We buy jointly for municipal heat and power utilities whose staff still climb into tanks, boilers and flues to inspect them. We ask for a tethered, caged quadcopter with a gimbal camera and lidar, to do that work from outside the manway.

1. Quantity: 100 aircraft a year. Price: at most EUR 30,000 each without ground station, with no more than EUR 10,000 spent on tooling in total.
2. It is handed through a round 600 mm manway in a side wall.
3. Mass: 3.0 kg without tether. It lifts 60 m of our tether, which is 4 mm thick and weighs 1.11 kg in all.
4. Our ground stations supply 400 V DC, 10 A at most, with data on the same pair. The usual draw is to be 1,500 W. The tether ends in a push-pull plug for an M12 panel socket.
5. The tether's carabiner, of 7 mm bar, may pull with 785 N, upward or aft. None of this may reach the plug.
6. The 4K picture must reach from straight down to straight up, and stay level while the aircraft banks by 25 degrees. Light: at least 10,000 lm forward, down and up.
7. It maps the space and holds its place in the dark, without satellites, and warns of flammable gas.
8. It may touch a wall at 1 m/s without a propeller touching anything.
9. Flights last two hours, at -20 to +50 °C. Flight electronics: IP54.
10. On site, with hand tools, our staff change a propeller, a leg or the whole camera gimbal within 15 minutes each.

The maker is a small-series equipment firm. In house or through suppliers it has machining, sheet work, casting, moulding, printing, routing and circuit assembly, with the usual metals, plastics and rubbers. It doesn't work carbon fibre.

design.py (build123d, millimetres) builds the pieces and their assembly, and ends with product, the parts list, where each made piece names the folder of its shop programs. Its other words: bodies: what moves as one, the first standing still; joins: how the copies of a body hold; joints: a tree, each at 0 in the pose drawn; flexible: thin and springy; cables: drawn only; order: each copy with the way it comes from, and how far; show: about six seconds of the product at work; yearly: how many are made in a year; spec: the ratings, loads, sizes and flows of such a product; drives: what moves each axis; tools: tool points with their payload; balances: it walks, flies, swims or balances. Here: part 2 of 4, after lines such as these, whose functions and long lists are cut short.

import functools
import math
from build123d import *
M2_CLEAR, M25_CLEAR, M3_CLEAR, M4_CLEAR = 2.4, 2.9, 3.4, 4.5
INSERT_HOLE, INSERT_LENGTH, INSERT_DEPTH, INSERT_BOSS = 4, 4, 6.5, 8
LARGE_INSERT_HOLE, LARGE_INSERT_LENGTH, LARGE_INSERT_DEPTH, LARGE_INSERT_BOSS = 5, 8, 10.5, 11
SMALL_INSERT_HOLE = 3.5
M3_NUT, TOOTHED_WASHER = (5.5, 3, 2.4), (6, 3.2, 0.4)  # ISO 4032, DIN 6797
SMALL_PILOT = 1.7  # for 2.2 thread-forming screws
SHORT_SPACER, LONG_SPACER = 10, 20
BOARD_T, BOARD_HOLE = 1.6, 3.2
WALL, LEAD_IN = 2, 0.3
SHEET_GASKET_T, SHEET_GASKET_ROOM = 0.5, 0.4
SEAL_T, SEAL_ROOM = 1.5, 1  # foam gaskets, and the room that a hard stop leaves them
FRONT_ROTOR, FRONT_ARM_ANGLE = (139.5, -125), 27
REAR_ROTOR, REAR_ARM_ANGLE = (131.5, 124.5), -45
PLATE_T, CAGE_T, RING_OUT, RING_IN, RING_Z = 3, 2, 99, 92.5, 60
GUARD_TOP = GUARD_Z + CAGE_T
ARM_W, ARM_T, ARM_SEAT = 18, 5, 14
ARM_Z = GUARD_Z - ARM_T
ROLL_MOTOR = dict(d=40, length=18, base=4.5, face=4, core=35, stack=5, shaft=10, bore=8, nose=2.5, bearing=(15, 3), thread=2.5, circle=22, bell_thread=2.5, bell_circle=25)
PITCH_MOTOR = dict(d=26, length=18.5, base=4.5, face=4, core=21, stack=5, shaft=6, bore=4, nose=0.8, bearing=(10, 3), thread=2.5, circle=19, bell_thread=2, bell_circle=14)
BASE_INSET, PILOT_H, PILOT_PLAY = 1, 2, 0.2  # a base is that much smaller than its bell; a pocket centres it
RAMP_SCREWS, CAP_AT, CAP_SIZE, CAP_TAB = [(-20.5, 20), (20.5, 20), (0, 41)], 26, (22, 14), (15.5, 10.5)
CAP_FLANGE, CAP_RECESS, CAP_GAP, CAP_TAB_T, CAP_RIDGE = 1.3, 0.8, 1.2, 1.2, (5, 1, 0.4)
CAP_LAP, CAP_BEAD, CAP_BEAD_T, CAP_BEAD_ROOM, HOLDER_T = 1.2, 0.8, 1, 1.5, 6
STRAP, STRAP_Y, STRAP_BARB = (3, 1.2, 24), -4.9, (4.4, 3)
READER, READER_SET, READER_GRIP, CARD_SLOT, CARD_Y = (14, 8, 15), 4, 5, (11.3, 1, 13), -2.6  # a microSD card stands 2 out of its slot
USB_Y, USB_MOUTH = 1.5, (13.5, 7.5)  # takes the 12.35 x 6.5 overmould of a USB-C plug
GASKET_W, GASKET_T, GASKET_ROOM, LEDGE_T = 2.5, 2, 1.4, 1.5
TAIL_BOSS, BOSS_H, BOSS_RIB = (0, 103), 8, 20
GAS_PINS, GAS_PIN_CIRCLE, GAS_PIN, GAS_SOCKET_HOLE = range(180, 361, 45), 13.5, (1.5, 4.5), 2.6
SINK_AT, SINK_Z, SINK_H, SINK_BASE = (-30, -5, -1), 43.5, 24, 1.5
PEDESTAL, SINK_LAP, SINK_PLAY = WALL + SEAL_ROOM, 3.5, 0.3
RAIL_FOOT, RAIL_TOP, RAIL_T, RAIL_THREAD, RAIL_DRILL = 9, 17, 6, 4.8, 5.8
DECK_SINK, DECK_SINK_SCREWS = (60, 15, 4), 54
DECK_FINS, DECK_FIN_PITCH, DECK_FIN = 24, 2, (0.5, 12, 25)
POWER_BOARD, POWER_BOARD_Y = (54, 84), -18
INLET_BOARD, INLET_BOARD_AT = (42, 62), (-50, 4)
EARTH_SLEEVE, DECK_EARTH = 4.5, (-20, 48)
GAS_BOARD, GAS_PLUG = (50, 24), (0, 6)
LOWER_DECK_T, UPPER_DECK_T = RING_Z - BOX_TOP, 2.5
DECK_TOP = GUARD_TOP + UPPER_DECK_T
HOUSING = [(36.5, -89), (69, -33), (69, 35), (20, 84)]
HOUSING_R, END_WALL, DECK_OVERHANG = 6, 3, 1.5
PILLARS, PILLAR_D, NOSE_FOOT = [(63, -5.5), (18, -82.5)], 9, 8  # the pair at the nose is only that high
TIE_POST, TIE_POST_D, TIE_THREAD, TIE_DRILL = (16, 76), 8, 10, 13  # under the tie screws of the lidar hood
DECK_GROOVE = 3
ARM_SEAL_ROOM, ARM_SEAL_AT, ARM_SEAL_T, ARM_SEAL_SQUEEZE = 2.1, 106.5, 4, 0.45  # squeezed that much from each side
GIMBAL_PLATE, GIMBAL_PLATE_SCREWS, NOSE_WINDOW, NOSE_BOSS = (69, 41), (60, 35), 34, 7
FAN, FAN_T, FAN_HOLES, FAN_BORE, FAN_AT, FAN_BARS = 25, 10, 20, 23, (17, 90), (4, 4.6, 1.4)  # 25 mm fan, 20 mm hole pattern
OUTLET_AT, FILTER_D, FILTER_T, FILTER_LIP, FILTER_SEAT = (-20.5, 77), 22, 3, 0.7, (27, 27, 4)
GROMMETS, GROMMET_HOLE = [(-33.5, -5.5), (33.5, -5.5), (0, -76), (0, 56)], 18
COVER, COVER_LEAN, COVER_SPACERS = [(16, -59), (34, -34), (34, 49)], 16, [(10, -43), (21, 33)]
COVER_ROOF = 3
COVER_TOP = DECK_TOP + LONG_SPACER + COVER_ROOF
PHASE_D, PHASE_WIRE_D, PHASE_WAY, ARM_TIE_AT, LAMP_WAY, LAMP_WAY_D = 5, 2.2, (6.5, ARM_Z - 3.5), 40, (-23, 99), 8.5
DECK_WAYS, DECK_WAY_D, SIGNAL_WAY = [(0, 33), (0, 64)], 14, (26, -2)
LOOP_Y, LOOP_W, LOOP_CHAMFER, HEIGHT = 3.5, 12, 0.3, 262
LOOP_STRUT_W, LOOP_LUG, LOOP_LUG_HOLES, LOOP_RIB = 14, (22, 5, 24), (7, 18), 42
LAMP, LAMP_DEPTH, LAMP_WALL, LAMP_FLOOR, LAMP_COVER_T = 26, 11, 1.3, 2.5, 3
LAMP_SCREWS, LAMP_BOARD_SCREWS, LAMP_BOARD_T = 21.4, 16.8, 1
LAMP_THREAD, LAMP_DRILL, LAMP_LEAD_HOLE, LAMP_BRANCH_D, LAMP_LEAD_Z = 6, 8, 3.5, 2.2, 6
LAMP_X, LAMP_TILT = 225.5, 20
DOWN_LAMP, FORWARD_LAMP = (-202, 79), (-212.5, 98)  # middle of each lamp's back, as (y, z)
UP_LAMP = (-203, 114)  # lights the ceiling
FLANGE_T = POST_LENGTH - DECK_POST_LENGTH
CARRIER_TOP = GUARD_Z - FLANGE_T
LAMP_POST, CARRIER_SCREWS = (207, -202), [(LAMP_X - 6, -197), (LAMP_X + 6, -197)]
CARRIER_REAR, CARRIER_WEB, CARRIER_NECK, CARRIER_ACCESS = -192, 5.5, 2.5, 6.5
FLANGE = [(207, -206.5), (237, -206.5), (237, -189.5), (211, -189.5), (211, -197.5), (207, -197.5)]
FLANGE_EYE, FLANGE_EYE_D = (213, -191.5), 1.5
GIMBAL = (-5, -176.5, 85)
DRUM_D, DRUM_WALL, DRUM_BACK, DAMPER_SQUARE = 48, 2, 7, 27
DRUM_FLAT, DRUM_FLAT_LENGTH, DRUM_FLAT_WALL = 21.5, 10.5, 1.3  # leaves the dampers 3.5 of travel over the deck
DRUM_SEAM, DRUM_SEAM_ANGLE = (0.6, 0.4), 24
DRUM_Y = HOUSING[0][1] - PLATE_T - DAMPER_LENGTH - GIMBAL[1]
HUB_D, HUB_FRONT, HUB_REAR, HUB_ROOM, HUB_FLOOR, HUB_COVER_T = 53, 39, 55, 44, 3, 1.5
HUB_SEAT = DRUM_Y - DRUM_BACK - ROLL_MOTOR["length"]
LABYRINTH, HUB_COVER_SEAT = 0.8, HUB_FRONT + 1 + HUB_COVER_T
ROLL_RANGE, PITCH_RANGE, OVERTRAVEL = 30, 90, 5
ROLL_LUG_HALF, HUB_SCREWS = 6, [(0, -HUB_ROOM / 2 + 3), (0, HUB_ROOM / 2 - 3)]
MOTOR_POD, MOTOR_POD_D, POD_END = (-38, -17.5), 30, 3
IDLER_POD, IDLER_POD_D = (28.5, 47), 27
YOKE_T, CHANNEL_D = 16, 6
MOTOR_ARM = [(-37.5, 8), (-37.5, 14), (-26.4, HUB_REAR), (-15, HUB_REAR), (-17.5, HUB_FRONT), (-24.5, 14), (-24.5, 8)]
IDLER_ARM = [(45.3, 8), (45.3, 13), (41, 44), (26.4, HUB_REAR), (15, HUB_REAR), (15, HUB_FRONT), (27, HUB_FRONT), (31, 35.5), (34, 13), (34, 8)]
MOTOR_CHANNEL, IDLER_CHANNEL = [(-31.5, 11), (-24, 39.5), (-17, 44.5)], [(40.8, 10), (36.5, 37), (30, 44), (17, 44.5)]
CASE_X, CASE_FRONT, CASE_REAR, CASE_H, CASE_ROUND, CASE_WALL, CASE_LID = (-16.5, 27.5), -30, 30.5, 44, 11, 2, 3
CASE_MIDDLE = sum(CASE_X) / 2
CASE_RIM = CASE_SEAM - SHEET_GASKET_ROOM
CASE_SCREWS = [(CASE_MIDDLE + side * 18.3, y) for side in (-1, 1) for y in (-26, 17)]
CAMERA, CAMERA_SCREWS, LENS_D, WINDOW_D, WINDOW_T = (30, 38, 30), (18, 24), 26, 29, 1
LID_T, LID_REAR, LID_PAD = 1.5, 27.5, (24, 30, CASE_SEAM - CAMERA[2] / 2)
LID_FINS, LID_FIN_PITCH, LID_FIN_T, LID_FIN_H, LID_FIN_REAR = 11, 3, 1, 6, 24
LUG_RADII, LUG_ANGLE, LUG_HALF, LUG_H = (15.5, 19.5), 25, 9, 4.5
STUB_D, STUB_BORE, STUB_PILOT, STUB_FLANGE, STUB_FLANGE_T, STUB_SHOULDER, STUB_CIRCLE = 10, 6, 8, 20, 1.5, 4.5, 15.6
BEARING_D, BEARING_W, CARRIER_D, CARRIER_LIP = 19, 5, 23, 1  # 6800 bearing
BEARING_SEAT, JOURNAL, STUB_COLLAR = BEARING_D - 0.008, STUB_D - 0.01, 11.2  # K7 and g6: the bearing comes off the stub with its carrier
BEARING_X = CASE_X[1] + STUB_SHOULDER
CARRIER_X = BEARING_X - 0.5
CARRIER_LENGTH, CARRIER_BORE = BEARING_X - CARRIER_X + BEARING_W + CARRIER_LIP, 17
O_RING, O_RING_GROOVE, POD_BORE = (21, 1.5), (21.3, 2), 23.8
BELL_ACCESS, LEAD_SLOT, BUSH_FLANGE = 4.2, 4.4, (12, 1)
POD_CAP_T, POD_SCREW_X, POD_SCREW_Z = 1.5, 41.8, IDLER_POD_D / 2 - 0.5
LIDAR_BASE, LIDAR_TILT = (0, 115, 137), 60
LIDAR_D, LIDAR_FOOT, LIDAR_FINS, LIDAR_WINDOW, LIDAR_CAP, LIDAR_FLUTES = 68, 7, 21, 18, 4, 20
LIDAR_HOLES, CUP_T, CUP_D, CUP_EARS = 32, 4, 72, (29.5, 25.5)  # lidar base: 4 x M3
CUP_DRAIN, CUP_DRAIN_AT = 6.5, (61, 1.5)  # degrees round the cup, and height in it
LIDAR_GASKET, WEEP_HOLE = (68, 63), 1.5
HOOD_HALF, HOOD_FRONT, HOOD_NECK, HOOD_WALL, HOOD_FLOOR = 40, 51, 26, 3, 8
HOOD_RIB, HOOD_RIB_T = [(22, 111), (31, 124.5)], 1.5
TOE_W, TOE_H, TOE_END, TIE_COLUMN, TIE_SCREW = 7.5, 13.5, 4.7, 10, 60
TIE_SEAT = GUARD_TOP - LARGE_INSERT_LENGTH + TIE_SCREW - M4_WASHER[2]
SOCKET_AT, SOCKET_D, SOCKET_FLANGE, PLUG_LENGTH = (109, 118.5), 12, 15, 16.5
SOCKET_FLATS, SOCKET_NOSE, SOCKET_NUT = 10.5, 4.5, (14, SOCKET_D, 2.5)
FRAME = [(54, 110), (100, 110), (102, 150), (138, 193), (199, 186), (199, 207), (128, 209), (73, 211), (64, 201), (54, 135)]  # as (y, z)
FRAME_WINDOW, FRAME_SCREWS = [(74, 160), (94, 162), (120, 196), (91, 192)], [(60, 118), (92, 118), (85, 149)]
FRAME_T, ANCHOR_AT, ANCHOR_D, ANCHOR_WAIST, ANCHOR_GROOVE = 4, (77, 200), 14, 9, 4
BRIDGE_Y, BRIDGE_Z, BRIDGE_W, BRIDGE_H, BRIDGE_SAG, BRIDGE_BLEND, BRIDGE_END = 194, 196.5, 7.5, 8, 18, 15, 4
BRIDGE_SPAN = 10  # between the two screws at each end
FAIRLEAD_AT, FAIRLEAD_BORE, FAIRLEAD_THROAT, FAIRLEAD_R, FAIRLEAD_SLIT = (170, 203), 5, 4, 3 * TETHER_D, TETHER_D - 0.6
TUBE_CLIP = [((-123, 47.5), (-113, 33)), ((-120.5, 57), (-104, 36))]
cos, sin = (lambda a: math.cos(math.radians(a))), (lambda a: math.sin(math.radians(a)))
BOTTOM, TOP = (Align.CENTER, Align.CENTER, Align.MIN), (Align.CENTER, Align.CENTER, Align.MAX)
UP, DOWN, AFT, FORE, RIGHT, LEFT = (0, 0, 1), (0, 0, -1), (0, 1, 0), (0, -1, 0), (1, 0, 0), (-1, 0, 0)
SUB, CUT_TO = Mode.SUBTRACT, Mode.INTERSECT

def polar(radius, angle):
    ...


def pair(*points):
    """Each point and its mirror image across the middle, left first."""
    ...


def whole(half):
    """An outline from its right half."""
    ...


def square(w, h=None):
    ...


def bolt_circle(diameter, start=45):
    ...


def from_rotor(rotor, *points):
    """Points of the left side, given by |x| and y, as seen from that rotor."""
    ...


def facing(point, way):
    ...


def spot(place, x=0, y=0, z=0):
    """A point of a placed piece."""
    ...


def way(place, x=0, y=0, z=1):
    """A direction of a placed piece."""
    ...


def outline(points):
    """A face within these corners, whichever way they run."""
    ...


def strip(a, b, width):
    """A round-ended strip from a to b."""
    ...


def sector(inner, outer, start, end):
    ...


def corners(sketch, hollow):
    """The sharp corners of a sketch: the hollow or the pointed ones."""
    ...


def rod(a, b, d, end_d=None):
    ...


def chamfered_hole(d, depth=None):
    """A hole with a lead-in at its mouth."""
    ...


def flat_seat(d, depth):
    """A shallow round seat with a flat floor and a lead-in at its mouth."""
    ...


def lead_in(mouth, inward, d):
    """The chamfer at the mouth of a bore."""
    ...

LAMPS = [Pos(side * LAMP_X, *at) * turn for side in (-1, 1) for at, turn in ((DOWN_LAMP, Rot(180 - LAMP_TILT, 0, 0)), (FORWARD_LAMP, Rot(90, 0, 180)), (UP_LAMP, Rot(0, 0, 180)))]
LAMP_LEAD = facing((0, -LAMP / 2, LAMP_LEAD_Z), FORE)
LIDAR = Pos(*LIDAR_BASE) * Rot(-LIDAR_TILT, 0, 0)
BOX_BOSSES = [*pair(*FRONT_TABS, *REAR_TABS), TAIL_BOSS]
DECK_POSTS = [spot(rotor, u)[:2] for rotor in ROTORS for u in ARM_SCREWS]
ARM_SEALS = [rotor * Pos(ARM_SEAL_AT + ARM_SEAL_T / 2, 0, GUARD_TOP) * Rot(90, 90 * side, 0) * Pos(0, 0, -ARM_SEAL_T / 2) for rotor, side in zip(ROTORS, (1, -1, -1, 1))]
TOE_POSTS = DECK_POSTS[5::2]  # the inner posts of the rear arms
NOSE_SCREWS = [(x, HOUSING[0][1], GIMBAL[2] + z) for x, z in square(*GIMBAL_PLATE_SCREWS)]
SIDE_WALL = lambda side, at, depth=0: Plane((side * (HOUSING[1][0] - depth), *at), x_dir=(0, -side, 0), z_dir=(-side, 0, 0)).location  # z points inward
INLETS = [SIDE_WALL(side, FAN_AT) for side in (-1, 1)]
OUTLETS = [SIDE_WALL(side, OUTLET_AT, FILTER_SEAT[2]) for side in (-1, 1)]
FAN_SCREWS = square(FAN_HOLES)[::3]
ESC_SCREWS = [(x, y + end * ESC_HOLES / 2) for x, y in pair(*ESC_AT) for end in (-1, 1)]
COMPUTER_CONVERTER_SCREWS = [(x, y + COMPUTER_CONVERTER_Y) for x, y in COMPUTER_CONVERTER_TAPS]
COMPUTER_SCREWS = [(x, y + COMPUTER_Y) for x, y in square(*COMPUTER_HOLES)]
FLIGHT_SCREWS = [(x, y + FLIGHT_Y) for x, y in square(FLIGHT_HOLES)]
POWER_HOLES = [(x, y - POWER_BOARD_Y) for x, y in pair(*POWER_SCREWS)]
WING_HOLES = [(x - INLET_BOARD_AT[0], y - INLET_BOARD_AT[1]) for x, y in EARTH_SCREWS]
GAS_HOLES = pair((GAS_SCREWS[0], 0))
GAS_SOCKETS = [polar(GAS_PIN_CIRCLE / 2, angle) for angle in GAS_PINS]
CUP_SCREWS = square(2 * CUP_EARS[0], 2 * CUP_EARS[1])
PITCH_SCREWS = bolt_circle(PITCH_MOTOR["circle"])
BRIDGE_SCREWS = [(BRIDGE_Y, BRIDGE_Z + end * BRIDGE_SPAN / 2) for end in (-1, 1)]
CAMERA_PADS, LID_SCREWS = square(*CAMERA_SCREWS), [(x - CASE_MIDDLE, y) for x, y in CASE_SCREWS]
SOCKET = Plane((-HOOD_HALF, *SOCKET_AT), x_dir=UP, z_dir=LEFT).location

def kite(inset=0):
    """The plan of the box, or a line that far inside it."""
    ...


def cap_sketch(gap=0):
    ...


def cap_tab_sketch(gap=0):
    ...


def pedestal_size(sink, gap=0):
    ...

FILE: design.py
def make_service_cap():
    """A flange with a free tab for a fingernail, a neck that is tight in the opening, and a bead that snaps behind the wall; z = 0 is the box's outside."""
    with BuildPart() as cap:
        extrude(Pos(0, 0, CAP_RECESS - CAP_FLANGE) * cap_sketch(), CAP_FLANGE)
        extrude(Pos(0, 0, CAP_RECESS) * cap_sketch(0.3 - CAP_LAP), WALL - CAP_RECESS)
        extrude(Pos(0, 0, WALL) * cap_sketch(CAP_BEAD - CAP_LAP), CAP_BEAD_T)
        chamfer(cap.edges().group_by(Axis.Z)[-1], CAP_BEAD_T / 2)
        extrude(cap_tab_sketch(), -CAP_TAB_T)
        with Locations((0, CAP_SIZE[1] / 2, -CAP_TAB_T)):
            Box(*CAP_RIDGE, align=TOP)
        barb = STRAP[2] - STRAP_BARB[1]
        with BuildSketch(Plane.XZ.offset(-STRAP_Y)):  # the open cap hangs by this strap, whose barb catches behind the port holder
            add(outline(whole([(STRAP[0] / 2, WALL), (STRAP[0] / 2, barb), (STRAP_BARB[0] / 2, barb), (STRAP[0] / 3, STRAP[2])])))
        extrude(amount=STRAP[1] / 2, both=True)
    return cap.part


def make_port_holder():
    """Carries the card reader, far enough behind the service cap for a card to stay in it"""
    with BuildPart() as holder:
        with BuildSketch():
            add(outline(RAMP_SCREWS))
            offset(amount=INSERT_BOSS / 2 - 0.3)
        extrude(amount=HOLDER_T)
        with Locations((0, CAP_AT)):
            Box(READER[0] + 2 * WALL, CAP_SIZE[1] + WALL, READER_SET + READER_GRIP, align=BOTTOM)
        with Locations((0, CAP_AT)):
            Box(READER[0] + 0.3, READER[1] + 0.3, READER[2], align=BOTTOM, mode=SUB)
        with Locations((0, CAP_AT + USB_Y)):
            Box(*USB_MOUTH, READER_SET, align=BOTTOM, mode=SUB)
        with Locations((0, CAP_AT + STRAP_Y + STRAP[1] / 2)):
            Box(STRAP[0] + 0.4, 2 * STRAP[1] + 0.6, READER[2], align=BOTTOM, mode=SUB)
        extrude(Pos(0, CAP_AT) * cap_sketch(), CAP_BEAD_ROOM, mode=SUB)
        with Locations(*[facing(point, DOWN) for point in RAMP_SCREWS]):
            chamfered_hole(INSERT_HOLE)
    return holder.part


def sink_outline(size):
    """Seen from outside; a rail rises past the edge of the deck."""
    end, top = size["length"] / 2, SINK_H / 2
    rail = [(size["rail"] + side * DECK_SINK[0] / 2, RAIL_TOP) for side in (1, -1)] if "rail" in size else []
    return outline([(-end, -top), (end, -top), (end, top), *rail, (-end, top)]).clean()


def rail_holes(size):
    """Mouths of the threads in the top of a rail."""
    return [(size["rail"] + x, RAIL_TOP, PEDESTAL + RAIL_T / 2) for x, _ in pair((DECK_SINK_SCREWS / 2, 0))]


def make_heat_sink(size):
    """Its pedestal reaches through the wall. The converter's whole base plate is screwed to it in thermal paste, with no nylon between; z = 0 is that face."""
    fin_top, slot = RAIL_FOOT if "rail" in size else SINK_H / 2, size["pitch"] - size["fin_t"]
    with BuildPart() as sink:
        Box(*pedestal_size(size), PEDESTAL, align=BOTTOM)
        extrude(Pos(0, 0, PEDESTAL) * sink_outline(size), SINK_BASE, dir=UP)
        with Locations((0, -SINK_H / 2, PEDESTAL + SINK_BASE)), GridLocations(size["pitch"], 0, size["fins"], 1):
            Box(size["fin_t"], SINK_H / 2 + fin_top, size["fin_h"], align=(Align.CENTER, Align.MIN, Align.MIN))
        with Locations(*pair((size["screws"] / 2, 0))):
            Hole(M3_CLEAR / 2)
        if "rail" in size:  # leads most of the heat up to the deck sink
            with BuildSketch(Plane.XY.offset(PEDESTAL + SINK_BASE)):
                add(sink_outline(size))
                with Locations((0, RAIL_FOOT)):
                    Rectangle(2 * size["length"], 2 * SINK_H, align=(Align.CENTER, Align.MAX), mode=SUB)
                    with GridLocations(size["pitch"], 0, size["fins"] - 1, 1):
                        Circle(slot / 2, mode=SUB)
            extrude(amount=RAIL_T - SINK_BASE)
            with Locations(*[facing(mouth, AFT) for mouth in rail_holes(size)]):
                Hole(1.5, RAIL_THREAD)  # M3
                Hole(1.25, RAIL_DRILL)
    return sink.part


def make_deck_sink():
    """Screwed in thermal paste to the rail of a converter's heat sink. It stands between housing and blade tips, where the front rotor draws air down through its skived fins"""
    with BuildPart() as sink:
        with Locations((0, RAIL_T / 2)):
            Box(*DECK_SINK, align=(Align.CENTER, Align.MAX, Align.MIN))
        with Locations((0, RAIL_T / 2 - DECK_SINK[1], DECK_SINK[2])), GridLocations(DECK_FIN_PITCH, 0, DECK_FINS, 1):
            Box(*DECK_FIN, align=(Align.CENTER, Align.MIN, Align.MIN))
        with Locations(*pair((DECK_SINK_SCREWS / 2, 0))):
            Hole(M3_CLEAR / 2)
    return sink.part


def make_sink_gasket(size):
    with BuildPart() as gasket:
        with BuildSketch():
            Rectangle(size["length"], SINK_H)
            Rectangle(*pedestal_size(size, SINK_PLAY), mode=SUB)
        extrude(amount=SEAL_T)
    return gasket.part


def board(size, holes):
    with BuildPart() as plate:
        with BuildSketch():
            RectangleRounded(*size, 3)
        extrude(amount=BOARD_T)
        with Locations(*holes):
            Hole(BOARD_HOLE / 2)
    return plate.part


def make_power_board():
    return board(POWER_BOARD, POWER_HOLES)


def make_inlet_board():
    return board(INLET_BOARD, WING_HOLES)


def make_gas_board():
    with BuildPart() as plate:
        add(board(GAS_BOARD, GAS_HOLES))
        with Locations(*GAS_SOCKETS):
            Hole(GAS_SOCKET_HOLE / 2)
    return plate.part


# Decks, housing and top cover

def housing_plan(grow=0):
    with BuildSketch() as sketch:
        add(outline(whole(HOUSING)))
        fillet(sketch.vertices(), HOUSING_R)
        if grow:
            offset(amount=grow)
    return sketch.sketch


def housing_band(width):
    """A band along the housing's rim, as wide as a gasket or as its groove."""
    with BuildSketch() as band:
        add(housing_plan((width - GASKET_W) / 2))
        add(housing_plan(-(width + GASKET_W) / 2), mode=SUB)
    return band.sketch


def make_lower_deck():
    """Also the lid of the box, and the heat sink of the motor controllers and the computer's converter, which are bedded on it in thermal paste."""
    with BuildPart() as deck:
        extrude(kite(), LOWER_DECK_T)
        with Locations(*BOX_BOSSES, *DECK_POSTS, *pair(*PILLARS), *COMPUTER_SCREWS, *COMPUTER_CONVERTER_SCREWS, *ESC_SCREWS, DECK_EARTH):
            Hole(M3_CLEAR / 2)
        with Locations(*pair(TIE_POST)):
            Hole(M4_CLEAR / 2)
        with Locations(*GROMMETS):
            Hole(GROMMET_HOLE / 2)
    return deck.part


def make_upper_deck():
    """Its underside, with the groove for the housing's gasket, is up."""
    with BuildPart() as deck:
        extrude(housing_plan(DECK_OVERHANG), UPPER_DECK_T)
        extrude(Pos(0, 0, UPPER_DECK_T - SEAL_ROOM) * housing_band(DECK_GROOVE), SEAL_ROOM, dir=UP, mode=SUB)
        with Locations(*DECK_POSTS, *pair(PILLARS[0]), *FLIGHT_SCREWS, *pair(*COVER_SPACERS)):
            Hole(M3_CLEAR / 2)
        with Locations(*pair(TIE_POST)):
            Hole(M4_CLEAR / 2)
        with Locations(*DECK_WAYS):
            Hole(DECK_WAY_D / 2)
        with Locations(*pair(SIGNAL_WAY)):
            Hole(3)
    return deck.part


def arm_notch(gap):
    """A line that far round an arm and its phase lead; x across the arm, y up from the housing's rim."""
    with BuildSketch() as notch:
        Rectangle(ARM_W + 2 * gap, GUARD_TOP - ARM_Z + gap, align=(Align.CENTER, Align.MAX))
        add(strip((PHASE_WAY[0], PHASE_WAY[1] - GUARD_TOP), (PHASE_WAY[0], ARM_Z - GUARD_TOP), PHASE_D + 2 * gap))
    return notch.sketch


def make_housing():
    """The wall between the decks; it stands on its pillars, with a gasket at each rim. Two fans blow filtered air in at the rear, past the computer, and out further forward"""
    nose = HOUSING[0][1]
    with BuildPart() as housing:
        with BuildSketch(Plane.XY.offset(RING_Z)):
            add(housing_plan())
            with BuildSketch(mode=SUB):
                add(housing_plan(-WALL))
                with Locations((0, nose + END_WALL)):
                    Rectangle(4 * HOUSING[1][0], HOUSING[2][1] - WALL - nose - END_WALL, align=(Align.CENTER, Align.MIN), mode=CUT_TO)
                add(housing_plan(-END_WALL))
        extrude(amount=GUARD_TOP - RING_Z)
        for pillar, high in zip(PILLARS, (GUARD_TOP - RING_Z, NOSE_FOOT)):
            with Locations(*[(x, y, RING_Z) for x, y in pair(pillar)]):
                Cylinder(PILLAR_D / 2, high, align=BOTTOM)
        extrude(Pos(0, 0, RING_Z) * housing_band(2 * END_WALL - GASKET_W + 0.2), SEAL_ROOM, dir=UP, mode=SUB)
        with Locations(*[facing((x, y, RING_Z), DOWN) for x, y in pair(*PILLARS)], *[(x, y, GUARD_TOP) for x, y in pair(PILLARS[0])]):
            chamfered_hole(INSERT_HOLE, INSERT_DEPTH)
        for seal in ARM_SEALS:
            extrude(seal * Pos(0, 0, ARM_SEAL_T / 2) * arm_notch(ARM_SEAL_ROOM), ARM_SEAL_T, both=True, mode=SUB)
        with Locations(*[facing(point, FORE) for point in NOSE_SCREWS]):
            Cylinder(SMALL_INSERT_HOLE - 0.1, NOSE_BOSS, align=TOP)
            chamfered_hole(SMALL_INSERT_HOLE, NOSE_BOSS - 1.2)
        for rim, depth in ((0, END_WALL), (GASKET_W + 0.2, SEAL_ROOM)):
            with BuildSketch(Plane.XZ.offset(-nose)):
                with Locations(GIMBAL[::2]):
                    add(nose_window(rim))
            extrude(amount=-depth, mode=SUB)
        with Locations(*INLETS):
            Box(*FILTER_SEAT, align=TOP)
        with Locations(*OUTLETS):
            Cylinder(FILTER_D / 2 + WALL, 2 * WALL)
        with Locations(*INLETS, *OUTLETS):  # each filter lies outside its grille, behind a lip, and is picked out to be washed
            Cylinder(FILTER_D / 2 - FILTER_LIP, FILTER_SEAT[2], align=TOP, mode=SUB)
            Cylinder(FILTER_D / 2, FILTER_T, align=TOP, mode=SUB)
        with BuildSketch(*[Plane(vent) for vent in INLETS + OUTLETS]):
            Circle(FILTER_D / 2 - FILTER_LIP)
            with GridLocations(FAN_BARS[1], 0, FAN_BARS[0], 1):
                Rectangle(FAN_BARS[2], FAN, mode=SUB)
        extrude(amount=END_WALL, mode=SUB)
        with Locations(*[inlet * Pos(x, y, WALL) for inlet in INLETS for x, y in FAN_SCREWS]):
            Hole(M3_CLEAR / 2, WALL + FILTER_SEAT[2])
        with Locations(*[SIDE_WALL(side, LAMP_WAY, WALL) for side in (-1, 1)]):
            Hole(LAMP_WAY_D / 2, WALL)
    return housing.part


def make_housing_gasket():
    with BuildPart() as gasket:
        extrude(housing_band(GASKET_W), SEAL_T, dir=UP)
    return gasket.part


def nose_window(rim=0):
    with BuildSketch() as sketch:
        RectangleRounded(NOSE_WINDOW + 2 * rim, NOSE_WINDOW + 2 * rim, 3 + rim)
    return sketch.sketch


def make_nose_gasket():
    with BuildPart() as gasket:
        with BuildSketch():
            add(nose_window(GASKET_W))
            add(nose_window(), mode=SUB)
        extrude(amount=SEAL_T)
    return gasket.part


def make_vent_filter():
    """Open-cell foam before a grille keeps dust and spray out"""
    with BuildPart() as pad:
        Cylinder(FILTER_D / 2 + 0.2, FILTER_T, align=BOTTOM)
    return pad.part


def make_arm_seal():
    """Lines a notch of the housing, and is slit for the phase lead"""
    arm = GUARD_TOP - ARM_Z
    with BuildPart() as seal:
        with BuildSketch():
            add(arm_notch(ARM_SEAL_ROOM + ARM_SEAL_SQUEEZE))
            with Locations((0, ARM_SEAL_SQUEEZE - arm)):
                Rectangle(ARM_W - 2 * ARM_SEAL_SQUEEZE, 2 * arm, align=(Align.CENTER, Align.MIN), mode=SUB)
            with Locations((PHASE_WAY[0], PHASE_WAY[1] - GUARD_TOP)):
                Circle(PHASE_D / 2 - ARM_SEAL_SQUEEZE, mode=SUB)
                Rectangle(0.2, PHASE_D, align=(Align.CENTER, Align.MIN), mode=SUB)
        extrude(amount=ARM_SEAL_T)
    return seal.part


def socket_section(gap=0):
    """The M12 thread of a socket, with the two flats that keep it from turning in its panel."""
    with BuildSketch() as section:
        Circle(SOCKET_D / 2 + gap)
        Rectangle(2 * SOCKET_D, SOCKET_FLATS + 2 * gap, mode=CUT_TO)
        if gap:
            fillet(section.vertices(), 2.6)
    return section.sketch


def make_gimbal_plate():
    """Four screws from the front take the whole gimbal off; y is up"""
    with BuildPart() as plate:
        with BuildSketch():
            RectangleRounded(*GIMBAL_PLATE, 4)
        extrude(amount=PLATE_T)
        with Locations(*square(*GIMBAL_PLATE_SCREWS)):
            Hole(M25_CLEAR / 2)
        with Locations(*[(GIMBAL[0] + x, y) for x, y in square(DAMPER_SQUARE)]):
            Hole(M3_CLEAR / 2)
        extrude(Pos(GIMBAL[0], 0) * socket_section(0.1), PLATE_T, mode=SUB)
    return plate.part


def cover_plan(grow=0):
    with BuildSketch() as sketch:
        add(outline(whole(COVER)))
        fillet(sketch.vertices(), 12)
        if grow:
            offset(amount=grow)
    return sketch.sketch


def make_top_cover():
    """Over the flight controller, with a ribbed lug for the strut of the side loop"""
    with BuildPart() as cover:
        extrude(Pos(0, 0, DECK_TOP) * cover_plan(), COVER_TOP - DECK_TOP, taper=COVER_LEAN)
        extrude(Pos(0, 0, DECK_TOP) * cover_plan(-WALL), LONG_SPACER, taper=COVER_LEAN, mode=SUB)
        split(bisect_by=Plane.XY.offset(DECK_TOP + GASKET_ROOM), keep=Keep.TOP)
        with BuildSketch(Plane.YZ):
            add(outline([(LOOP_Y, COVER_TOP), (LOOP_Y, COVER_TOP + LOOP_LUG[2]), (LOOP_Y - LOOP_LUG[1], COVER_TOP + LOOP_LUG[2]), (LOOP_Y - LOOP_RIB, COVER_TOP)]))
        extrude(amount=LOOP_LUG[0] / 2, both=True)
        with Locations((0, LOOP_Y - LOOP_LUG[1], COVER_TOP)):
            Box(LOOP_LUG[0] - 6, LOOP_RIB, LOOP_LUG[2], align=(Align.CENTER, Align.MAX, Align.MIN), mode=SUB)
        with Locations(*[facing((0, LOOP_Y, COVER_TOP + z), AFT) for z in LOOP_LUG_HOLES]):
            chamfered_hole(INSERT_HOLE, 2 * LOOP_LUG[1])
        with Locations(*[(x, y, COVER_TOP) for x, y in pair(*COVER_SPACERS)]):
            Hole(M3_CLEAR / 2, 2 * COVER_ROOF)
    return cover.part


def make_cover_gasket():
    with BuildPart() as gasket:
        with BuildSketch():
            add(cover_plan())
            add(cover_plan(-GASKET_W - 0.5), mode=SUB)
        extrude(amount=GASKET_T)
    return gasket.part


# Lamps

def lamp_room(gap=0):
    """The pocket of a lamp body, which passes round its four corner screws."""
    with BuildSketch() as sketch:
        Rectangle(LAMP - 2 * LAMP_WALL - 2 * gap, LAMP - 2 * LAMP_WALL - 2 * gap)
        with Locations(*square(LAMP_SCREWS)):
            Circle(2.2 + gap, mode=SUB)
        fillet(corners(sketch, hollow=False), 1.6 - gap)
    return sketch.sketch


def make_lamp_body():
    with BuildPart() as body:
        with BuildSketch():
            RectangleRounded(LAMP, LAMP, (LAMP - LAMP_SCREWS) / 2)
        extrude(amount=LAMP_DEPTH)
        extrude(Pos(0, 0, LAMP_FLOOR) * lamp_room(), LAMP_DEPTH, mode=SUB)
        with Locations(*[(x, y, LAMP_DEPTH) for x, y in square(LAMP_SCREWS)]):
            Hole(1, LAMP_THREAD)  # M2
            Hole(0.8, LAMP_DRILL)
        with Locations(*pair((LAMP_BOARD_SCREWS / 2, 0))):
            Hole(M2_CLEAR / 2)
        with Locations(LAMP_LEAD):
            Hole(LAMP_LEAD_HOLE / 2, 2 * LAMP_WALL)
    return body.part


def make_lamp_cover():
    with BuildPart() as cover:
        with BuildSketch():
            RectangleRounded(LAMP, LAMP, (LAMP - LAMP_SCREWS) / 2)
        extrude(amount=LAMP_COVER_T)
        with Locations(*square(LAMP_SCREWS)):
            Hole(1.1)
    return cover.part

def make_lamp_gasket():
    with BuildPart() as gasket:
        with BuildSketch():
            RectangleRounded(LAMP, LAMP, (LAMP - LAMP_SCREWS) / 2)
            add(lamp_room(), mode=SUB)
        extrude(amount=SHEET_GASKET_T)
        with Locations(*square(LAMP_SCREWS)):
            Hole(1.1)
    return gasket.part


def make_lamp_board():
    with BuildPart() as plate:
        extrude(lamp_room(0.3), LAMP_BOARD_T)
        with Locations(*pair((LAMP_BOARD_SCREWS / 2, 0))):
            Hole(1.1)
    return plate.part


def carrier_sketch():
    """As (y, z): the forward lamp sits on its web, the down lamp under its slanted flange, the up lamp on its top flange. The guard goes into its slot."""
    slant = lambda y, lift=0: (y, DOWN_LAMP[1] - (y - DOWN_LAMP[0]) * math.tan(math.radians(LAMP_TILT)) + lift / cos(LAMP_TILT))
    web, roof = FORWARD_LAMP[0] + CARRIER_WEB, CARRIER_TOP - CARRIER_WEB
    neck, slot = FORWARD_LAMP[0] + CARRIER_NECK, UP_LAMP[1] - CARRIER_WEB
    with BuildSketch() as sketch:
        add(outline([slant(FORWARD_LAMP[0]), slant(CARRIER_REAR), slant(CARRIER_REAR, CARRIER_WEB), slant(web, CARRIER_WEB), (web, roof), (CARRIER_REAR, roof),
                     (CARRIER_REAR, CARRIER_TOP), (neck, CARRIER_TOP), (neck, slot), (CARRIER_REAR, slot), (CARRIER_REAR, UP_LAMP[1]), (FORWARD_LAMP[0], UP_LAMP[1])]))
        fillet(corners(sketch, hollow=True), 3.5)
    return sketch.sketch


def carrier_holes():
    """Mouth, way in, thread and its depth."""
    centred = Pos(LAMP_X, 0, 0)
    lamps = [(spot(centred * lamp, x), way(lamp, z=-1), 2, 6) for lamp in LAMPS[:3] for x, _ in pair((LAMP_BOARD_SCREWS / 2, 0))]
    return lamps + [((LAMP_X - x, y, CARRIER_TOP), DOWN, 3, 6.5) for x, y in CARRIER_SCREWS]


def make_lamp_carrier():
    """Also the heat sink of its three lamps, in the rotor's inflow. Boards and bodies are bedded in thermal paste."""
    with BuildPart() as carrier:
        extrude(Plane.YZ * carrier_sketch(), LAMP / 2, both=True)
        for mouth, inward, thread, depth in carrier_holes():
            add(rod(mouth, Vector(mouth) + Vector(inward) * depth, thread), mode=SUB)
            if inward[2] == 0:  # blind: the drill runs on past the thread
                add(rod(mouth, Vector(mouth) + Vector(inward) * (depth + 2), thread - 0.4), mode=SUB)
        with Locations(*[(LAMP_X - x, y, UP_LAMP[1]) for x, y in CARRIER_SCREWS]):  # the carrier's screws and their driver pass here
            Hole(CARRIER_ACCESS / 2, CARRIER_WEB)
    return carrier.part


def make_lamp_flange():
    with BuildPart() as flange:
        with BuildSketch() as plan:
            add(outline(from_rotor(FRONT_ROTOR, *FLANGE)))
            with Locations(*from_rotor(FRONT_ROTOR, LAMP_POST)):
                Circle(4.5)
            fillet(corners(plan, hollow=False), 1.5)
            fillet(corners(plan, hollow=True), 1)
        extrude(amount=FLANGE_T)
        with Locations(*from_rotor(FRONT_ROTOR, LAMP_POST, *CARRIER_SCREWS)):
            Hole(M3_CLEAR / 2)
        with Locations(*from_rotor(FRONT_ROTOR, FLANGE_EYE)):
            Hole(FLANGE_EYE_D / 2)
    return flange.part


def make_tube_clip():
    """Two clear guide tubes on a web, under the left rear guard."""
    (a, b), (c, d) = TUBE_CLIP
    with BuildPart() as clip:
        with BuildSketch():
            add(outline([a, b, d, c]))
        extrude(amount=-2.6)
        for tip, root in TUBE_CLIP:
            add(rod((*tip, -2.1), (*root, -2.1), 4))
        for tip, root in TUBE_CLIP:
            along = (Vector(root) - Vector(tip)).normalized() * 2
            add(rod(Vector(*tip, -2.1) - along, Vector(*root, -2.1) + along, 2.2), mode=SUB)
    return clip.part


# Gimbal

ROLL_FACE = lambda y: Plane((0, y, 0), x_dir=(1, 0, 0), z_dir=FORE)  # x right, y up
PITCH_FACE = lambda x: Plane.YZ.offset(x)  # x aft, y up


def hub_room(gap=0):
    """The hollow of the hub, with a flat where the motor arm joins it."""
    with BuildSketch() as room:
        Circle(HUB_ROOM / 2 - gap)
        split(bisect_by=Plane.YZ.offset(MOTOR_POD[1] + 0.5 + gap))
    return room.sketch


def make_gimbal_drum():
    """Holds the stator of the roll motor, and stands on four dampers."""
    with BuildPart() as drum:
        with BuildSketch(ROLL_FACE(DRUM_Y)):
            Circle(DRUM_D / 2)
        extrude(amount=DRUM_Y - HUB_SEAT - 1)
        with BuildSketch(ROLL_FACE(DRUM_Y - DRUM_BACK - PILOT_H)):
            Circle(DRUM_D / 2 - DRUM_WALL)
        extrude(amount=DRUM_D, mode=SUB)
        with BuildSketch(ROLL_FACE(DRUM_Y - DRUM_BACK - PILOT_H)):  # wall behind the flat
            Circle(DRUM_D / 2 - DRUM_WALL / 2)
            split(bisect_by=Plane.XZ.offset(DRUM_FLAT - DRUM_FLAT_WALL))
        extrude(amount=DRUM_FLAT_LENGTH + DRUM_FLAT_WALL - DRUM_BACK - PILOT_H)
        with Locations((0, DRUM_Y, -DRUM_FLAT)):
            Box(DRUM_D, DRUM_FLAT_LENGTH, DRUM_D, align=(Align.CENTER, Align.MAX, Align.MAX), mode=SUB)
        with Locations(Rot(0, DRUM_SEAM_ANGLE, 0) * Pos(0, DRUM_Y, DRUM_SEAM[1] - DRUM_D / 2)):
            Box(DRUM_SEAM[0], DRUM_Y, DRUM_WALL, align=(Align.CENTER, Align.MAX, Align.MAX), mode=SUB)
        with Locations(ROLL_FACE(DRUM_Y - DRUM_BACK - PILOT_H).location):
            flat_seat(ROLL_MOTOR["d"] - BASE_INSET + PILOT_PLAY, PILOT_H)
        with BuildSketch(ROLL_FACE(HUB_REAR + 4)):  # roll stop
            add(sector(DRUM_D / 2 - 1, HUB_D / 2, 90 - ROLL_LUG_HALF, 90 + ROLL_LUG_HALF))
        extrude(amount=HUB_REAR + 3 - HUB_SEAT)
        with Locations(ROLL_FACE(DRUM_Y).location):
            Hole(ROLL_MOTOR["bearing"][0] / 2)  # the motor's leads reach its stator past the end of the shaft
            with Locations(*bolt_circle(ROLL_MOTOR["circle"], 0)):
                Hole(M25_CLEAR / 2, DRUM_BACK + 1)
        with Locations(*[facing((x, DRUM_Y, z), AFT) for x, z in square(DAMPER_SQUARE)]):
            chamfered_hole(INSERT_HOLE, DRUM_BACK - 1)
        add(lead_in((0, HUB_SEAT + 1, 0), AFT, DRUM_D - 2 * DRUM_WALL), mode=SUB)
    return drum.part


def make_yoke():
    """Hub, two hollow arms, the motor pod and the idler pod."""
    swing = ROLL_RANGE + OVERTRAVEL + ROLL_LUG_HALF
    stop_half = 90 + LUG_ANGLE - LUG_HALF - PITCH_RANGE - OVERTRAVEL
    with BuildPart() as yoke:
        with BuildSketch():
            add(outline(MOTOR_ARM))
            add(outline(IDLER_ARM))
        extrude(amount=YOKE_T / 2, both=True)
        with BuildSketch(ROLL_FACE(HUB_REAR)):
            Circle(HUB_D / 2)
        extrude(amount=HUB_REAR - HUB_FRONT)
        for (x0, x1), d in ((MOTOR_POD, MOTOR_POD_D), (IDLER_POD, IDLER_POD_D)):
            with BuildPart() as pod:
                add(rod((x0, 0, 0), (x1, 0, 0), d))
                fillet(pod.edges().filter_by(GeomType.CIRCLE), 0.5)
        with BuildSketch(PITCH_FACE(MOTOR_POD[1])):  # pitch stop
            add(sector(MOTOR_POD_D / 2 - 1, LUG_RADII[1] + 1, -stop_half, stop_half))
        extrude(amount=-7.5)
        with BuildSketch(ROLL_FACE(HUB_SEAT)):  # the hub laps over the drum
            Circle(DRUM_D / 2 + LABYRINTH)
            add(sector(DRUM_D / 2, HUB_D, 90 - swing, 90 + swing))
        extrude(amount=-HUB_D, mode=SUB)
        with BuildSketch(ROLL_FACE(HUB_SEAT - HUB_FLOOR)):  # room for the leads
            add(hub_room())
        extrude(amount=HUB_SEAT - HUB_FLOOR - HUB_FRONT, mode=SUB)
        with BuildSketch(ROLL_FACE(HUB_SEAT - HUB_FLOOR)):
            with Locations(*HUB_SCREWS):
                Circle(3.5)
        extrude(amount=HUB_SEAT - HUB_FLOOR - HUB_COVER_SEAT)
        with Locations(ROLL_FACE(HUB_FRONT).location):
            with Locations(*HUB_SCREWS):
                Hole(SMALL_PILOT / 2, 9)
                Cylinder(3.6, HUB_COVER_SEAT - HUB_FRONT, align=TOP, mode=SUB)
            Hole((ROLL_MOTOR["shaft"] + PILOT_PLAY) / 2, HUB_REAR - HUB_FRONT)
            with Locations(*bolt_circle(ROLL_MOTOR["bell_circle"])):
                Hole(M25_CLEAR / 2, HUB_REAR - HUB_FRONT)
        add(lead_in((0, HUB_SEAT, 0), FORE, ROLL_MOTOR["shaft"] + PILOT_PLAY), mode=SUB)
        add(rod((MOTOR_POD[0] + POD_END + PILOT_H, 0, 0), (0, 0, 0), PITCH_MOTOR["d"] + 1), mode=SUB)
        with Locations(PITCH_FACE(MOTOR_POD[0] + POD_END + PILOT_H).location):
            flat_seat(PITCH_MOTOR["d"] - BASE_INSET + PILOT_PLAY, PILOT_H)
        with Locations(PITCH_FACE(MOTOR_POD[0]).location), Locations(*PITCH_SCREWS):
            Hole(M25_CLEAR / 2, POD_END + 1)
        add(rod((0, 0, 0), (IDLER_POD[1], 0, 0), STUB_FLANGE + 1), mode=SUB)
        add(rod((CARRIER_X, 0, 0), (IDLER_POD[1], 0, 0), POD_BORE), mode=SUB)
        add(rod((IDLER_POD[1] - POD_CAP_T, 0, 0), (IDLER_POD[1] + 1, 0, 0), IDLER_POD_D + 1), mode=SUB)
        add(lead_in((IDLER_POD[1] - POD_CAP_T, 0, 0), LEFT, POD_BORE), mode=SUB)
        add(lead_in((MOTOR_POD[1], 0, 0), LEFT, PITCH_MOTOR["d"] + 1), mode=SUB)
        add(lead_in((0, HUB_REAR, 0), FORE, DRUM_D + 2 * LABYRINTH), mode=SUB)
        add(rod((POD_SCREW_X, 0, 0), (POD_SCREW_X, 0, IDLER_POD_D), M2_CLEAR), mode=SUB)
        with Locations((POD_SCREW_X, 0, POD_SCREW_Z)):
            Cylinder(2.4, 2, align=BOTTOM, mode=SUB)
        for points in (MOTOR_CHANNEL, IDLER_CHANNEL):
            with BuildSketch():
                for a, b in zip(points, points[1:]):
                    add(strip(a, b, CHANNEL_D))
            extrude(amount=CHANNEL_D / 2, both=True, mode=SUB)
    return yoke.part


def make_hub_cover():
    with BuildPart() as cover:
        extrude(hub_room(0.25), HUB_COVER_T, dir=DOWN)
        with Locations(*HUB_SCREWS):
            Hole(M2_CLEAR / 2)
    return cover.part


def make_pod_cap():
    """Closes the idler pod; its spigot is notched for the camera lead."""
    reach = IDLER_POD[1] - POD_CAP_T - (BEARING_X + BEARING_W + CARRIER_LIP) - 0.3
    with BuildPart() as cap:
        Cylinder(IDLER_POD_D / 2, POD_CAP_T, align=BOTTOM)
        fillet(cap.edges().sort_by(Axis.Z)[-1], 1)
        with BuildSketch():
            Circle(POD_BORE / 2 - PILOT_PLAY)
            Circle(CARRIER_D / 2 - 4.5, mode=SUB)
            Rectangle(CARRIER_D, CHANNEL_D + 2, align=(Align.MIN, Align.CENTER), mode=SUB)
        extrude(amount=-reach)
        chamfer(cap.edges().group_by(Axis.Z)[0].filter_by(GeomType.CIRCLE).sort_by(SortBy.RADIUS)[-1], LEAD_IN)
        height = POD_SCREW_X - IDLER_POD[1] + POD_CAP_T
        add(rod((0, 0, height), (0, CARRIER_D, height), SMALL_PILOT), mode=SUB)
    return cap.part


def stub_profile():
    """(r, z) from the pilot to the end of the journal; z = 0 lies on the camera case."""
    end = STUB_SHOULDER + BEARING_W
    return [(STUB_PILOT / 2 - LEAD_IN, -CASE_WALL), (STUB_PILOT / 2, LEAD_IN - CASE_WALL), (STUB_PILOT / 2, 0), (STUB_FLANGE / 2, 0), (STUB_FLANGE / 2, STUB_FLANGE_T), (STUB_COLLAR / 2, STUB_FLANGE_T), (STUB_COLLAR / 2, STUB_SHOULDER),
            (JOURNAL / 2, STUB_SHOULDER), (JOURNAL / 2, end - LEAD_IN), (JOURNAL / 2 - LEAD_IN, end)]


def make_pitch_stub():
    """Hollow journal of the idler bearing"""
    profile = stub_profile()
    with BuildPart() as stub:
        with BuildSketch(Plane.XZ):
            add(outline([*profile, (STUB_BORE / 2, profile[-1][1]), (STUB_BORE / 2, profile[0][1])]))
        revolve(axis=Axis.Z)
        with Locations(*bolt_circle(STUB_CIRCLE, 0)):
            Hole(M2_CLEAR / 2)
    return stub.part


def make_bearing_carrier():
    """Seat of the idler bearing. It floats in its pod on an O-ring, so it follows the motor's axis, and it pulls out"""
    seat, bore = CARRIER_LENGTH - CARRIER_LIP, BEARING_SEAT / 2
    with BuildPart() as carrier:
        with BuildSketch(Plane.XZ):
            add(outline([(bore, LEAD_IN), (bore + LEAD_IN, 0), (CARRIER_D / 2 - LEAD_IN, 0), (CARRIER_D / 2, LEAD_IN), (CARRIER_D / 2, CARRIER_LENGTH), (CARRIER_BORE / 2, CARRIER_LENGTH), (CARRIER_BORE / 2, seat), (bore, seat)]))
            with Locations((O_RING_GROOVE[0] / 2, CARRIER_LENGTH / 2)):
                Rectangle(CARRIER_D, O_RING_GROOVE[1], align=(Align.MIN, Align.CENTER), mode=SUB)
        revolve(axis=Axis.Z)
    return carrier.part


def case_solid(inset):
    with BuildPart() as solid:
        with BuildSketch(PITCH_FACE(CASE_X[0] + inset)) as side:
            with Locations((CASE_FRONT + inset, 0)):
                Rectangle(CASE_REAR - CASE_FRONT - 2 * inset, CASE_H - 2 * inset, align=(Align.MIN, Align.CENTER))
            fillet(side.vertices().group_by(Axis.X)[-1], CASE_ROUND - inset)
        extrude(amount=CASE_X[1] - CASE_X[0] - 2 * inset)
        if not inset:
            fillet(solid.edges(), 0.8)
    return solid.part


def make_camera_case():
    with BuildPart() as case:
        add(case_solid(0))
        add(case_solid(CASE_WALL), mode=SUB)
        split(bisect_by=Plane.XY.offset(CASE_RIM), keep=Keep.BOTTOM)
        with Locations(*[(x, y, CASE_RIM) for x, y in CASE_SCREWS]):
            Cylinder(2.8, 10, align=TOP)
            Hole(SMALL_PILOT / 2, 8.5)
        with BuildSketch(PITCH_FACE(CASE_X[0])):  # lugs that meet the stop on the pod
            for side in (-1, 1):
                add(sector(*LUG_RADII, side * (90 + LUG_ANGLE) - LUG_HALF, side * (90 + LUG_ANGLE) + LUG_HALF))
        extrude(amount=-LUG_H)
        add(rod((CASE_X[1] - 5.5, 0, 0), (CASE_X[1] - 1, 0, 0), STUB_FLANGE + 1))
        with Locations(PITCH_FACE(CASE_X[1]).location):
            chamfered_hole(STUB_PILOT + PILOT_PLAY, 6)
            with Locations(*bolt_circle(STUB_CIRCLE)):
                Hole(SMALL_PILOT / 2, 6)
            with Locations(*bolt_circle(PITCH_MOTOR["bell_circle"], 0)):  # the motor's screws and their driver pass through these
                Hole(BELL_ACCESS / 2, 6)
        with BuildSketch(PITCH_FACE(CASE_X[1] - CASE_WALL)):  # the leads turn aft in this slot
            Rectangle(STUB_FLANGE / 2 + 1, LEAD_SLOT, align=(Align.MIN, Align.CENTER))
        extrude(amount=-2 * CASE_WALL, mode=SUB)
        with Locations(facing((CASE_X[0], 0, 0), LEFT)):
            flat_seat(PITCH_MOTOR["shaft"] + PILOT_PLAY, CASE_WALL / 2)
            with Locations(*bolt_circle(PITCH_MOTOR["bell_circle"], 0)):
                Hole(M2_CLEAR / 2, CASE_WALL + 1)
        with Locations(facing((CASE_MIDDLE, CASE_FRONT, 0), FORE)):
            Hole(LENS_D / 2, CASE_WALL + 0.1)
            flat_seat(WINDOW_D + 0.4, WINDOW_T)
    return case.part


def make_lid_gasket():
    """Follows the rim of the camera case"""
    with BuildPart() as gasket:
        extrude(Pos(0, 0, -CASE_RIM) * make_camera_case().faces().filter_by(Plane.XY).sort_by(Axis.Z)[-1], SHEET_GASKET_T, dir=UP)
        with Locations(*CASE_SCREWS):
            Hole(M2_CLEAR / 2)
    return gasket.part


def lid_sketch():
    with BuildSketch() as plan:
        with Locations((0, CASE_FRONT)):
            RectangleRounded(CASE_X[1] - CASE_X[0], LID_REAR - CASE_FRONT, 0.8, align=(Align.CENTER, Align.MIN))
    return plan.sketch


def lid_fins():
    """Where the fins stand; two are left out for the heads of the camera's screws."""
    places = [(k - (LID_FINS - 1) / 2) * LID_FIN_PITCH for k in range(LID_FINS)]
    return [x for x in places if abs(x) != CAMERA_SCREWS[0] / 2]


def make_camera_lid():
    """The camera's heat sink: the block is screwed to its pad in thermal paste. z = 0 is the seam"""
    with BuildPart() as lid:
        extrude(lid_sketch(), LID_T)
        Box(*LID_PAD, align=TOP)
        with Locations(*[(x, CASE_FRONT, LID_T) for x in lid_fins()]):
            Box(LID_FIN_T, LID_FIN_REAR - CASE_FRONT, LID_FIN_H, align=(Align.CENTER, Align.MIN, Align.MIN))
        with Locations(*CAMERA_PADS, *LID_SCREWS):
            Hole(M2_CLEAR / 2)
    return lid.part


# Lidar mount and guard


def make_lidar_cup():
    with BuildPart() as cup:
        with BuildSketch(Plane.XZ):
            add(outline([(0, -CUP_T), (CUP_D / 2, -CUP_T), (CUP_D / 2, LIDAR_FOOT - 1), (LIDAR_D / 2 + 0.3, LIDAR_FOOT - 1), (LIDAR_D / 2 + 0.3, 0), (0, 0)]))
        revolve(axis=Axis.Z)
        with BuildSketch():
            for ear in CUP_SCREWS:
                add(strip(Vector(ear) / 2, ear, INSERT_BOSS))
        extrude(amount=-CUP_T)
        with Locations(*CUP_SCREWS, *square(LIDAR_HOLES)):
            Hole(M3_CLEAR / 2)
        Hole(10)
        add(lead_in((0, 0, LIDAR_FOOT - 1), DOWN, LIDAR_D + 0.6), mode=SUB)
        with BuildSketch():  # groove for the gasket
            Circle(LIDAR_D / 2 + 0.3)
            Circle(LIDAR_GASKET[1] / 2 - 0.2, mode=SUB)
        extrude(amount=-SEAL_ROOM, mode=SUB)
        add(rod(*[(*polar(r, CUP_DRAIN_AT[0]), CUP_DRAIN_AT[1]) for r in (LIDAR_D / 2, CUP_D)], CUP_DRAIN), mode=SUB)  # drains the gap round the lidar
    return cup.part


def ring_gasket(outer, inner):
    with BuildPart() as gasket:
        with BuildSketch():
            Circle(outer / 2)
            Circle(inner / 2, mode=SUB)
        extrude(amount=SEAL_T)
    return gasket.part


def make_lidar_gasket():
    """One lies under the lidar, one under its cup"""
    return ring_gasket(*LIDAR_GASKET)


def make_hood_gasket():
    """Round the way of the leads, between upper deck and hood"""
    return ring_gasket(DECK_WAY_D + 2 * GASKET_W, DECK_WAY_D)


def hood_solid(inset):
    """A wedge from the deck up to the lidar's base, and a neck round the lidar's axis."""
    face = lambda up: spot(LIDAR, 0, -up, -CUP_T - inset)[1:]
    floor = DECK_TOP + (HOOD_FLOOR if inset else 0)
    low = (LIDAR_BASE[2] - (CUP_T + inset) * cos(LIDAR_TILT) - floor) / sin(LIDAR_TILT)
    with BuildPart() as solid:
        with BuildSketch(Plane.YZ):
            add(outline([(HOOD_FRONT + inset, floor), face(-low), face(CUP_D / 2 - inset), (HOOD_FRONT + inset, COVER_TOP - inset)]))
        extrude(amount=HOOD_HALF - inset, both=True)
        add(rod(spot(LIDAR, z=-HOOD_NECK + inset), spot(LIDAR, z=-CUP_T), CUP_D - 18 - inset, CUP_D - 2 - 2 * inset))
    return solid.part


def make_lidar_hood():
    """Leads the tether's pull into the body: by two toes on the rear arms' posts, and by two tie screws into the tie posts."""
    toe_y = TOE_POSTS[0][1]
    with BuildPart() as hood:
        add(hood_solid(0))
        with BuildSketch(Plane.XY.offset(DECK_TOP)):  # ribs from the neck out to the lower bosses
            for side in (-1, 1):
                add(strip(*[(side * x, y) for x, y in HOOD_RIB], HOOD_RIB_T))
        extrude(amount=-HOOD_RIB_T)
        add(hood_solid(HOOD_WALL), mode=SUB)
        with BuildSketch(*[Plane.YZ.offset(x) for x, _ in TOE_POSTS]):
            add(outline([(toe_y - TOE_END, DECK_TOP), (HOOD_FRONT + WALL, DECK_TOP), (HOOD_FRONT + WALL, COVER_TOP), (HOOD_FRONT, COVER_TOP), (toe_y + TOE_END, DECK_TOP + TOE_H), (toe_y - TOE_END, DECK_TOP + TOE_H)]))
        extrude(amount=TOE_W / 2, both=True)
        with Locations(*[(x, y, DECK_TOP + TOE_H) for x, y in TOE_POSTS]):
            Hole(M3_CLEAR / 2, TOE_H)
        with Locations(*[(x, y, TIE_SEAT) for x, y in pair(TIE_POST)]):
            Cylinder(TIE_COLUMN / 2, TIE_SEAT - DECK_TOP, align=TOP)
            Hole(M4_CLEAR / 2, TIE_SEAT - DECK_TOP)
        with Locations(LIDAR * Pos(0, 0, -CUP_T)):  # room for the gasket; the cup stands on its four bosses
            Hole(CUP_D / 2 + 0.5, SEAL_ROOM)
        with Locations(*[LIDAR * Pos(x, y, -CUP_T) for x, y in CUP_SCREWS]):
            Cylinder(INSERT_BOSS / 2, INSERT_DEPTH + 1.5, align=TOP)
        with Locations(*[LIDAR * Pos(x, y, -CUP_T) for x, y in CUP_SCREWS]):
            chamfered_hole(INSERT_HOLE, INSERT_DEPTH)
        with Locations(*[facing((side * HOOD_HALF, y, z), (side, 0, 0)) for side in (-1, 1) for y, z in FRAME_SCREWS]):
            Cylinder(LARGE_INSERT_BOSS / 2, LARGE_INSERT_DEPTH + 1.5, align=TOP)
            chamfered_hole(LARGE_INSERT_HOLE, LARGE_INSERT_DEPTH)
        with Locations(facing((*DECK_WAYS[1], DECK_TOP), DOWN)):
            CounterBoreHole(DECK_WAY_D / 2, DECK_WAY_D / 2 + GASKET_W + 0.2, SEAL_ROOM, HOOD_FLOOR + 0.5)
        with Locations(spot(LIDAR, 0, (CUP_D - 18 - HOOD_WALL) / 2, HOOD_WALL - HOOD_NECK)):  # weep hole at the lowest point of the neck
            Hole(WEEP_HOLE / 2, 2 * HOOD_WALL)
        extrude(SOCKET * socket_section(0.1), -HOOD_WALL, mode=SUB)
        add(rod((HOOD_WALL - HOOD_HALF, *SOCKET_AT), (0, *SOCKET_AT), SOCKET_FLANGE + 0.6), mode=SUB)  # the socket goes in from inside; its nut lies on the open flank
        with Locations(*[(x, y, GUARD_TOP + 0.5) for x, y in pair(REAR_ROTOR)]):  # the neck clears the rear guards
            Cylinder(RING_OUT + 0.5, HOOD_NECK, align=TOP, mode=SUB)
    return hood.part


def make_lidar_frame():
    """A side of the guard; x aft, y up."""
    with BuildPart() as frame:
        with BuildSketch() as plan:
            add(outline(FRAME))
            fillet(corners(plan, hollow=True), 12)
            fillet(corners(plan, hollow=False), 4)
            with BuildSketch(mode=SUB) as window:
                add(outline(FRAME_WINDOW))
                fillet(window.vertices(), 3)
        extrude(amount=FRAME_T)
        with Locations(*BRIDGE_SCREWS):
            Hole(M3_CLEAR / 2)
        with Locations(*FRAME_SCREWS, ANCHOR_AT):
            Hole(M4_CLEAR / 2)
    return frame.part


def bell_mouth(wall):
    """The inside of the fairlead, or what lies that far outside it; its throat is at the origin, and it opens toward +y."""
    rim, radius = FAIRLEAD_BORE / 2 + FAIRLEAD_R, FAIRLEAD_R - wall
    back, mouth = -FAIRLEAD_THROAT, FAIRLEAD_R if wall else 2 * FAIRLEAD_R
    with BuildPart() as bell:
        with BuildSketch():
            with BuildLine():
                Polyline((rim, radius), (rim, mouth), (0, mouth), (0, back), (rim - radius, back), (rim - radius, 0))
                RadiusArc((rim - radius, 0), (rim, radius), radius)
            make_face()
        revolve(axis=Axis.Y)
    return bell.part


def make_lidar_bridge():
    """A bowed bumper between the rear ends of the frames. The tether snaps into its fairlead, and bends over the bell mouth to hang behind the lidar.
    Hoisting the aircraft pulls the tether up out of the slit, so that the anchor takes the load."""
    run, high = HOOD_HALF - BRIDGE_END, BRIDGE_SPAN + INSERT_BOSS
    blend = 2 * BRIDGE_SAG * BRIDGE_BLEND / (run ** 2 + BRIDGE_SAG ** 2)
    turn = (run * (1 - blend), -BRIDGE_SAG * blend)
    throat = Pos(0, FAIRLEAD_AT[0] - BRIDGE_Y, FAIRLEAD_AT[1] - BRIDGE_Z)
    with BuildPart() as bridge:
        with BuildSketch():
            with BuildLine():
                Line((HOOD_HALF, 0), (run, 0))
                TangentArc((run, 0), turn, tangent=(-1, 0))
                mirror(about=Plane.YZ)
                ThreePointArc(turn, (0, -BRIDGE_SAG), (-turn[0], turn[1]))
            trace(line_width=BRIDGE_W)
        extrude(amount=high / 2, both=True)
        with BuildSketch(Plane.XZ):
            top = [(FAIRLEAD_R, BRIDGE_H / 2), (HOOD_HALF - BOSS_H, high / 2), (HOOD_HALF, high / 2)]
            add(outline(whole([*top, *[(x, -z) for x, z in reversed(top)]])))
        extrude(amount=HOOD_HALF, both=True, mode=CUT_TO)
        with Locations(throat):
            add(bell_mouth(WALL))
            add(bell_mouth(0), mode=SUB)
            add(lead_in((0, -FAIRLEAD_THROAT, 0), AFT, FAIRLEAD_BORE + 2 * LEAD_IN), mode=SUB)
            Box(FAIRLEAD_SLIT, 4 * FAIRLEAD_R, 2 * FAIRLEAD_R, align=BOTTOM, mode=SUB)
        with Locations(*[facing((side * HOOD_HALF, 0, z - BRIDGE_Z), (side, 0, 0)) for side in (-1, 1) for _, z in BRIDGE_SCREWS]):
            chamfered_hole(INSERT_HOLE, INSERT_DEPTH)
    return bridge.part


# Bought parts

def turned(profile):
    with BuildPart() as part:
        with BuildSketch(Plane.XZ):
            add(outline(profile))
        revolve(axis=Axis.Z)
    return part.part


def tube(outer, inner, length, start=0):
    return turned([(inner / 2, start), (outer / 2, start), (outer / 2, start + length), (inner / 2, start + length)])


def screw(d, length, head, key):
    """head: its outline as (r, z), from the bearing face up."""
    with BuildPart() as part:
        add(turned([(0, -length), (0.38 * d, -length), (d / 2, 0.12 * d - length), (d / 2, 0), *head, (0, head[-1][1])]))
        with BuildSketch(Plane.XY.offset(head[-1][1])):
            RegularPolygon(key / 2, 6, major_radius=False)
        extrude(amount=-0.55 * head[-1][1], mode=SUB)
    return part.part


@functools.cache
def make_cap_screw(d, length):
    head, key = {2: (3.8, 1.5), 2.5: (4.5, 2), 3: (5.5, 2.5), 4: (7, 3)}[d]
    return screw(d, length, [(head / 2, 0), (head / 2, 0.9 * d), (0.46 * head, d)], key)


@functools.cache
def make_button_screw(d, length):
    head, high, key = {2.5: (4.7, 1.4, 1.5), 3: (5.7, 1.65, 2), 4: (7.6, 2.2, 2.5)}[d]
    return screw(d, length, [(head / 2, 0), (head / 2, 0.15 * high), (0.45 * head, 0.45 * high), (0.34 * head, 0.8 * high), (0.22 * head, high)], key)


@functools.cache
def make_tapping_screw(d, length):
    head, high = {2.2: (4.2, 1.8)}[d]
    with BuildPart() as part:
        add(turned([(0, -length), (0.1 * d, -length), (d / 2, 0.8 * d - length), (d / 2, 0), (head / 2, 0), (head / 2, 0.58 * high), (head / 3, high), (0, high)]))
        with Locations((0, 0, high)):
            Box(head / 2, d / 5, high / 2, align=TOP, mode=SUB)
            Box(d / 5, head / 2, high / 2, align=TOP, mode=SUB)
    return part.part


def hexagon(flats, bore, length, collar=0):
    with BuildPart() as part:
        with BuildSketch():
            RegularPolygon(flats / 2, 6, major_radius=False)
        extrude(amount=length)
        if collar:
            with Locations((0, 0, length)):
                Cone(0.47 * flats, 0.4 * flats, collar, align=BOTTOM)
        Hole(bore / 2, 2 * length + collar)
    return part.part


def make_lock_nut(d):
    return hexagon(*{3: (*M3_NUT, 1.6), 5: (8, 5, 4.7, 1.5)}[d])


def make_spacer(length):
    return hexagon(5, 3, length)


def make_insert():
    return tube(INSERT_HOLE, 3, INSERT_LENGTH, -INSERT_LENGTH)


def make_large_insert():
    return tube(LARGE_INSERT_HOLE, 4, LARGE_INSERT_LENGTH, -LARGE_INSERT_LENGTH)


def make_small_insert():
    return tube(SMALL_INSERT_HOLE, 2.5, INSERT_LENGTH, -INSERT_LENGTH)
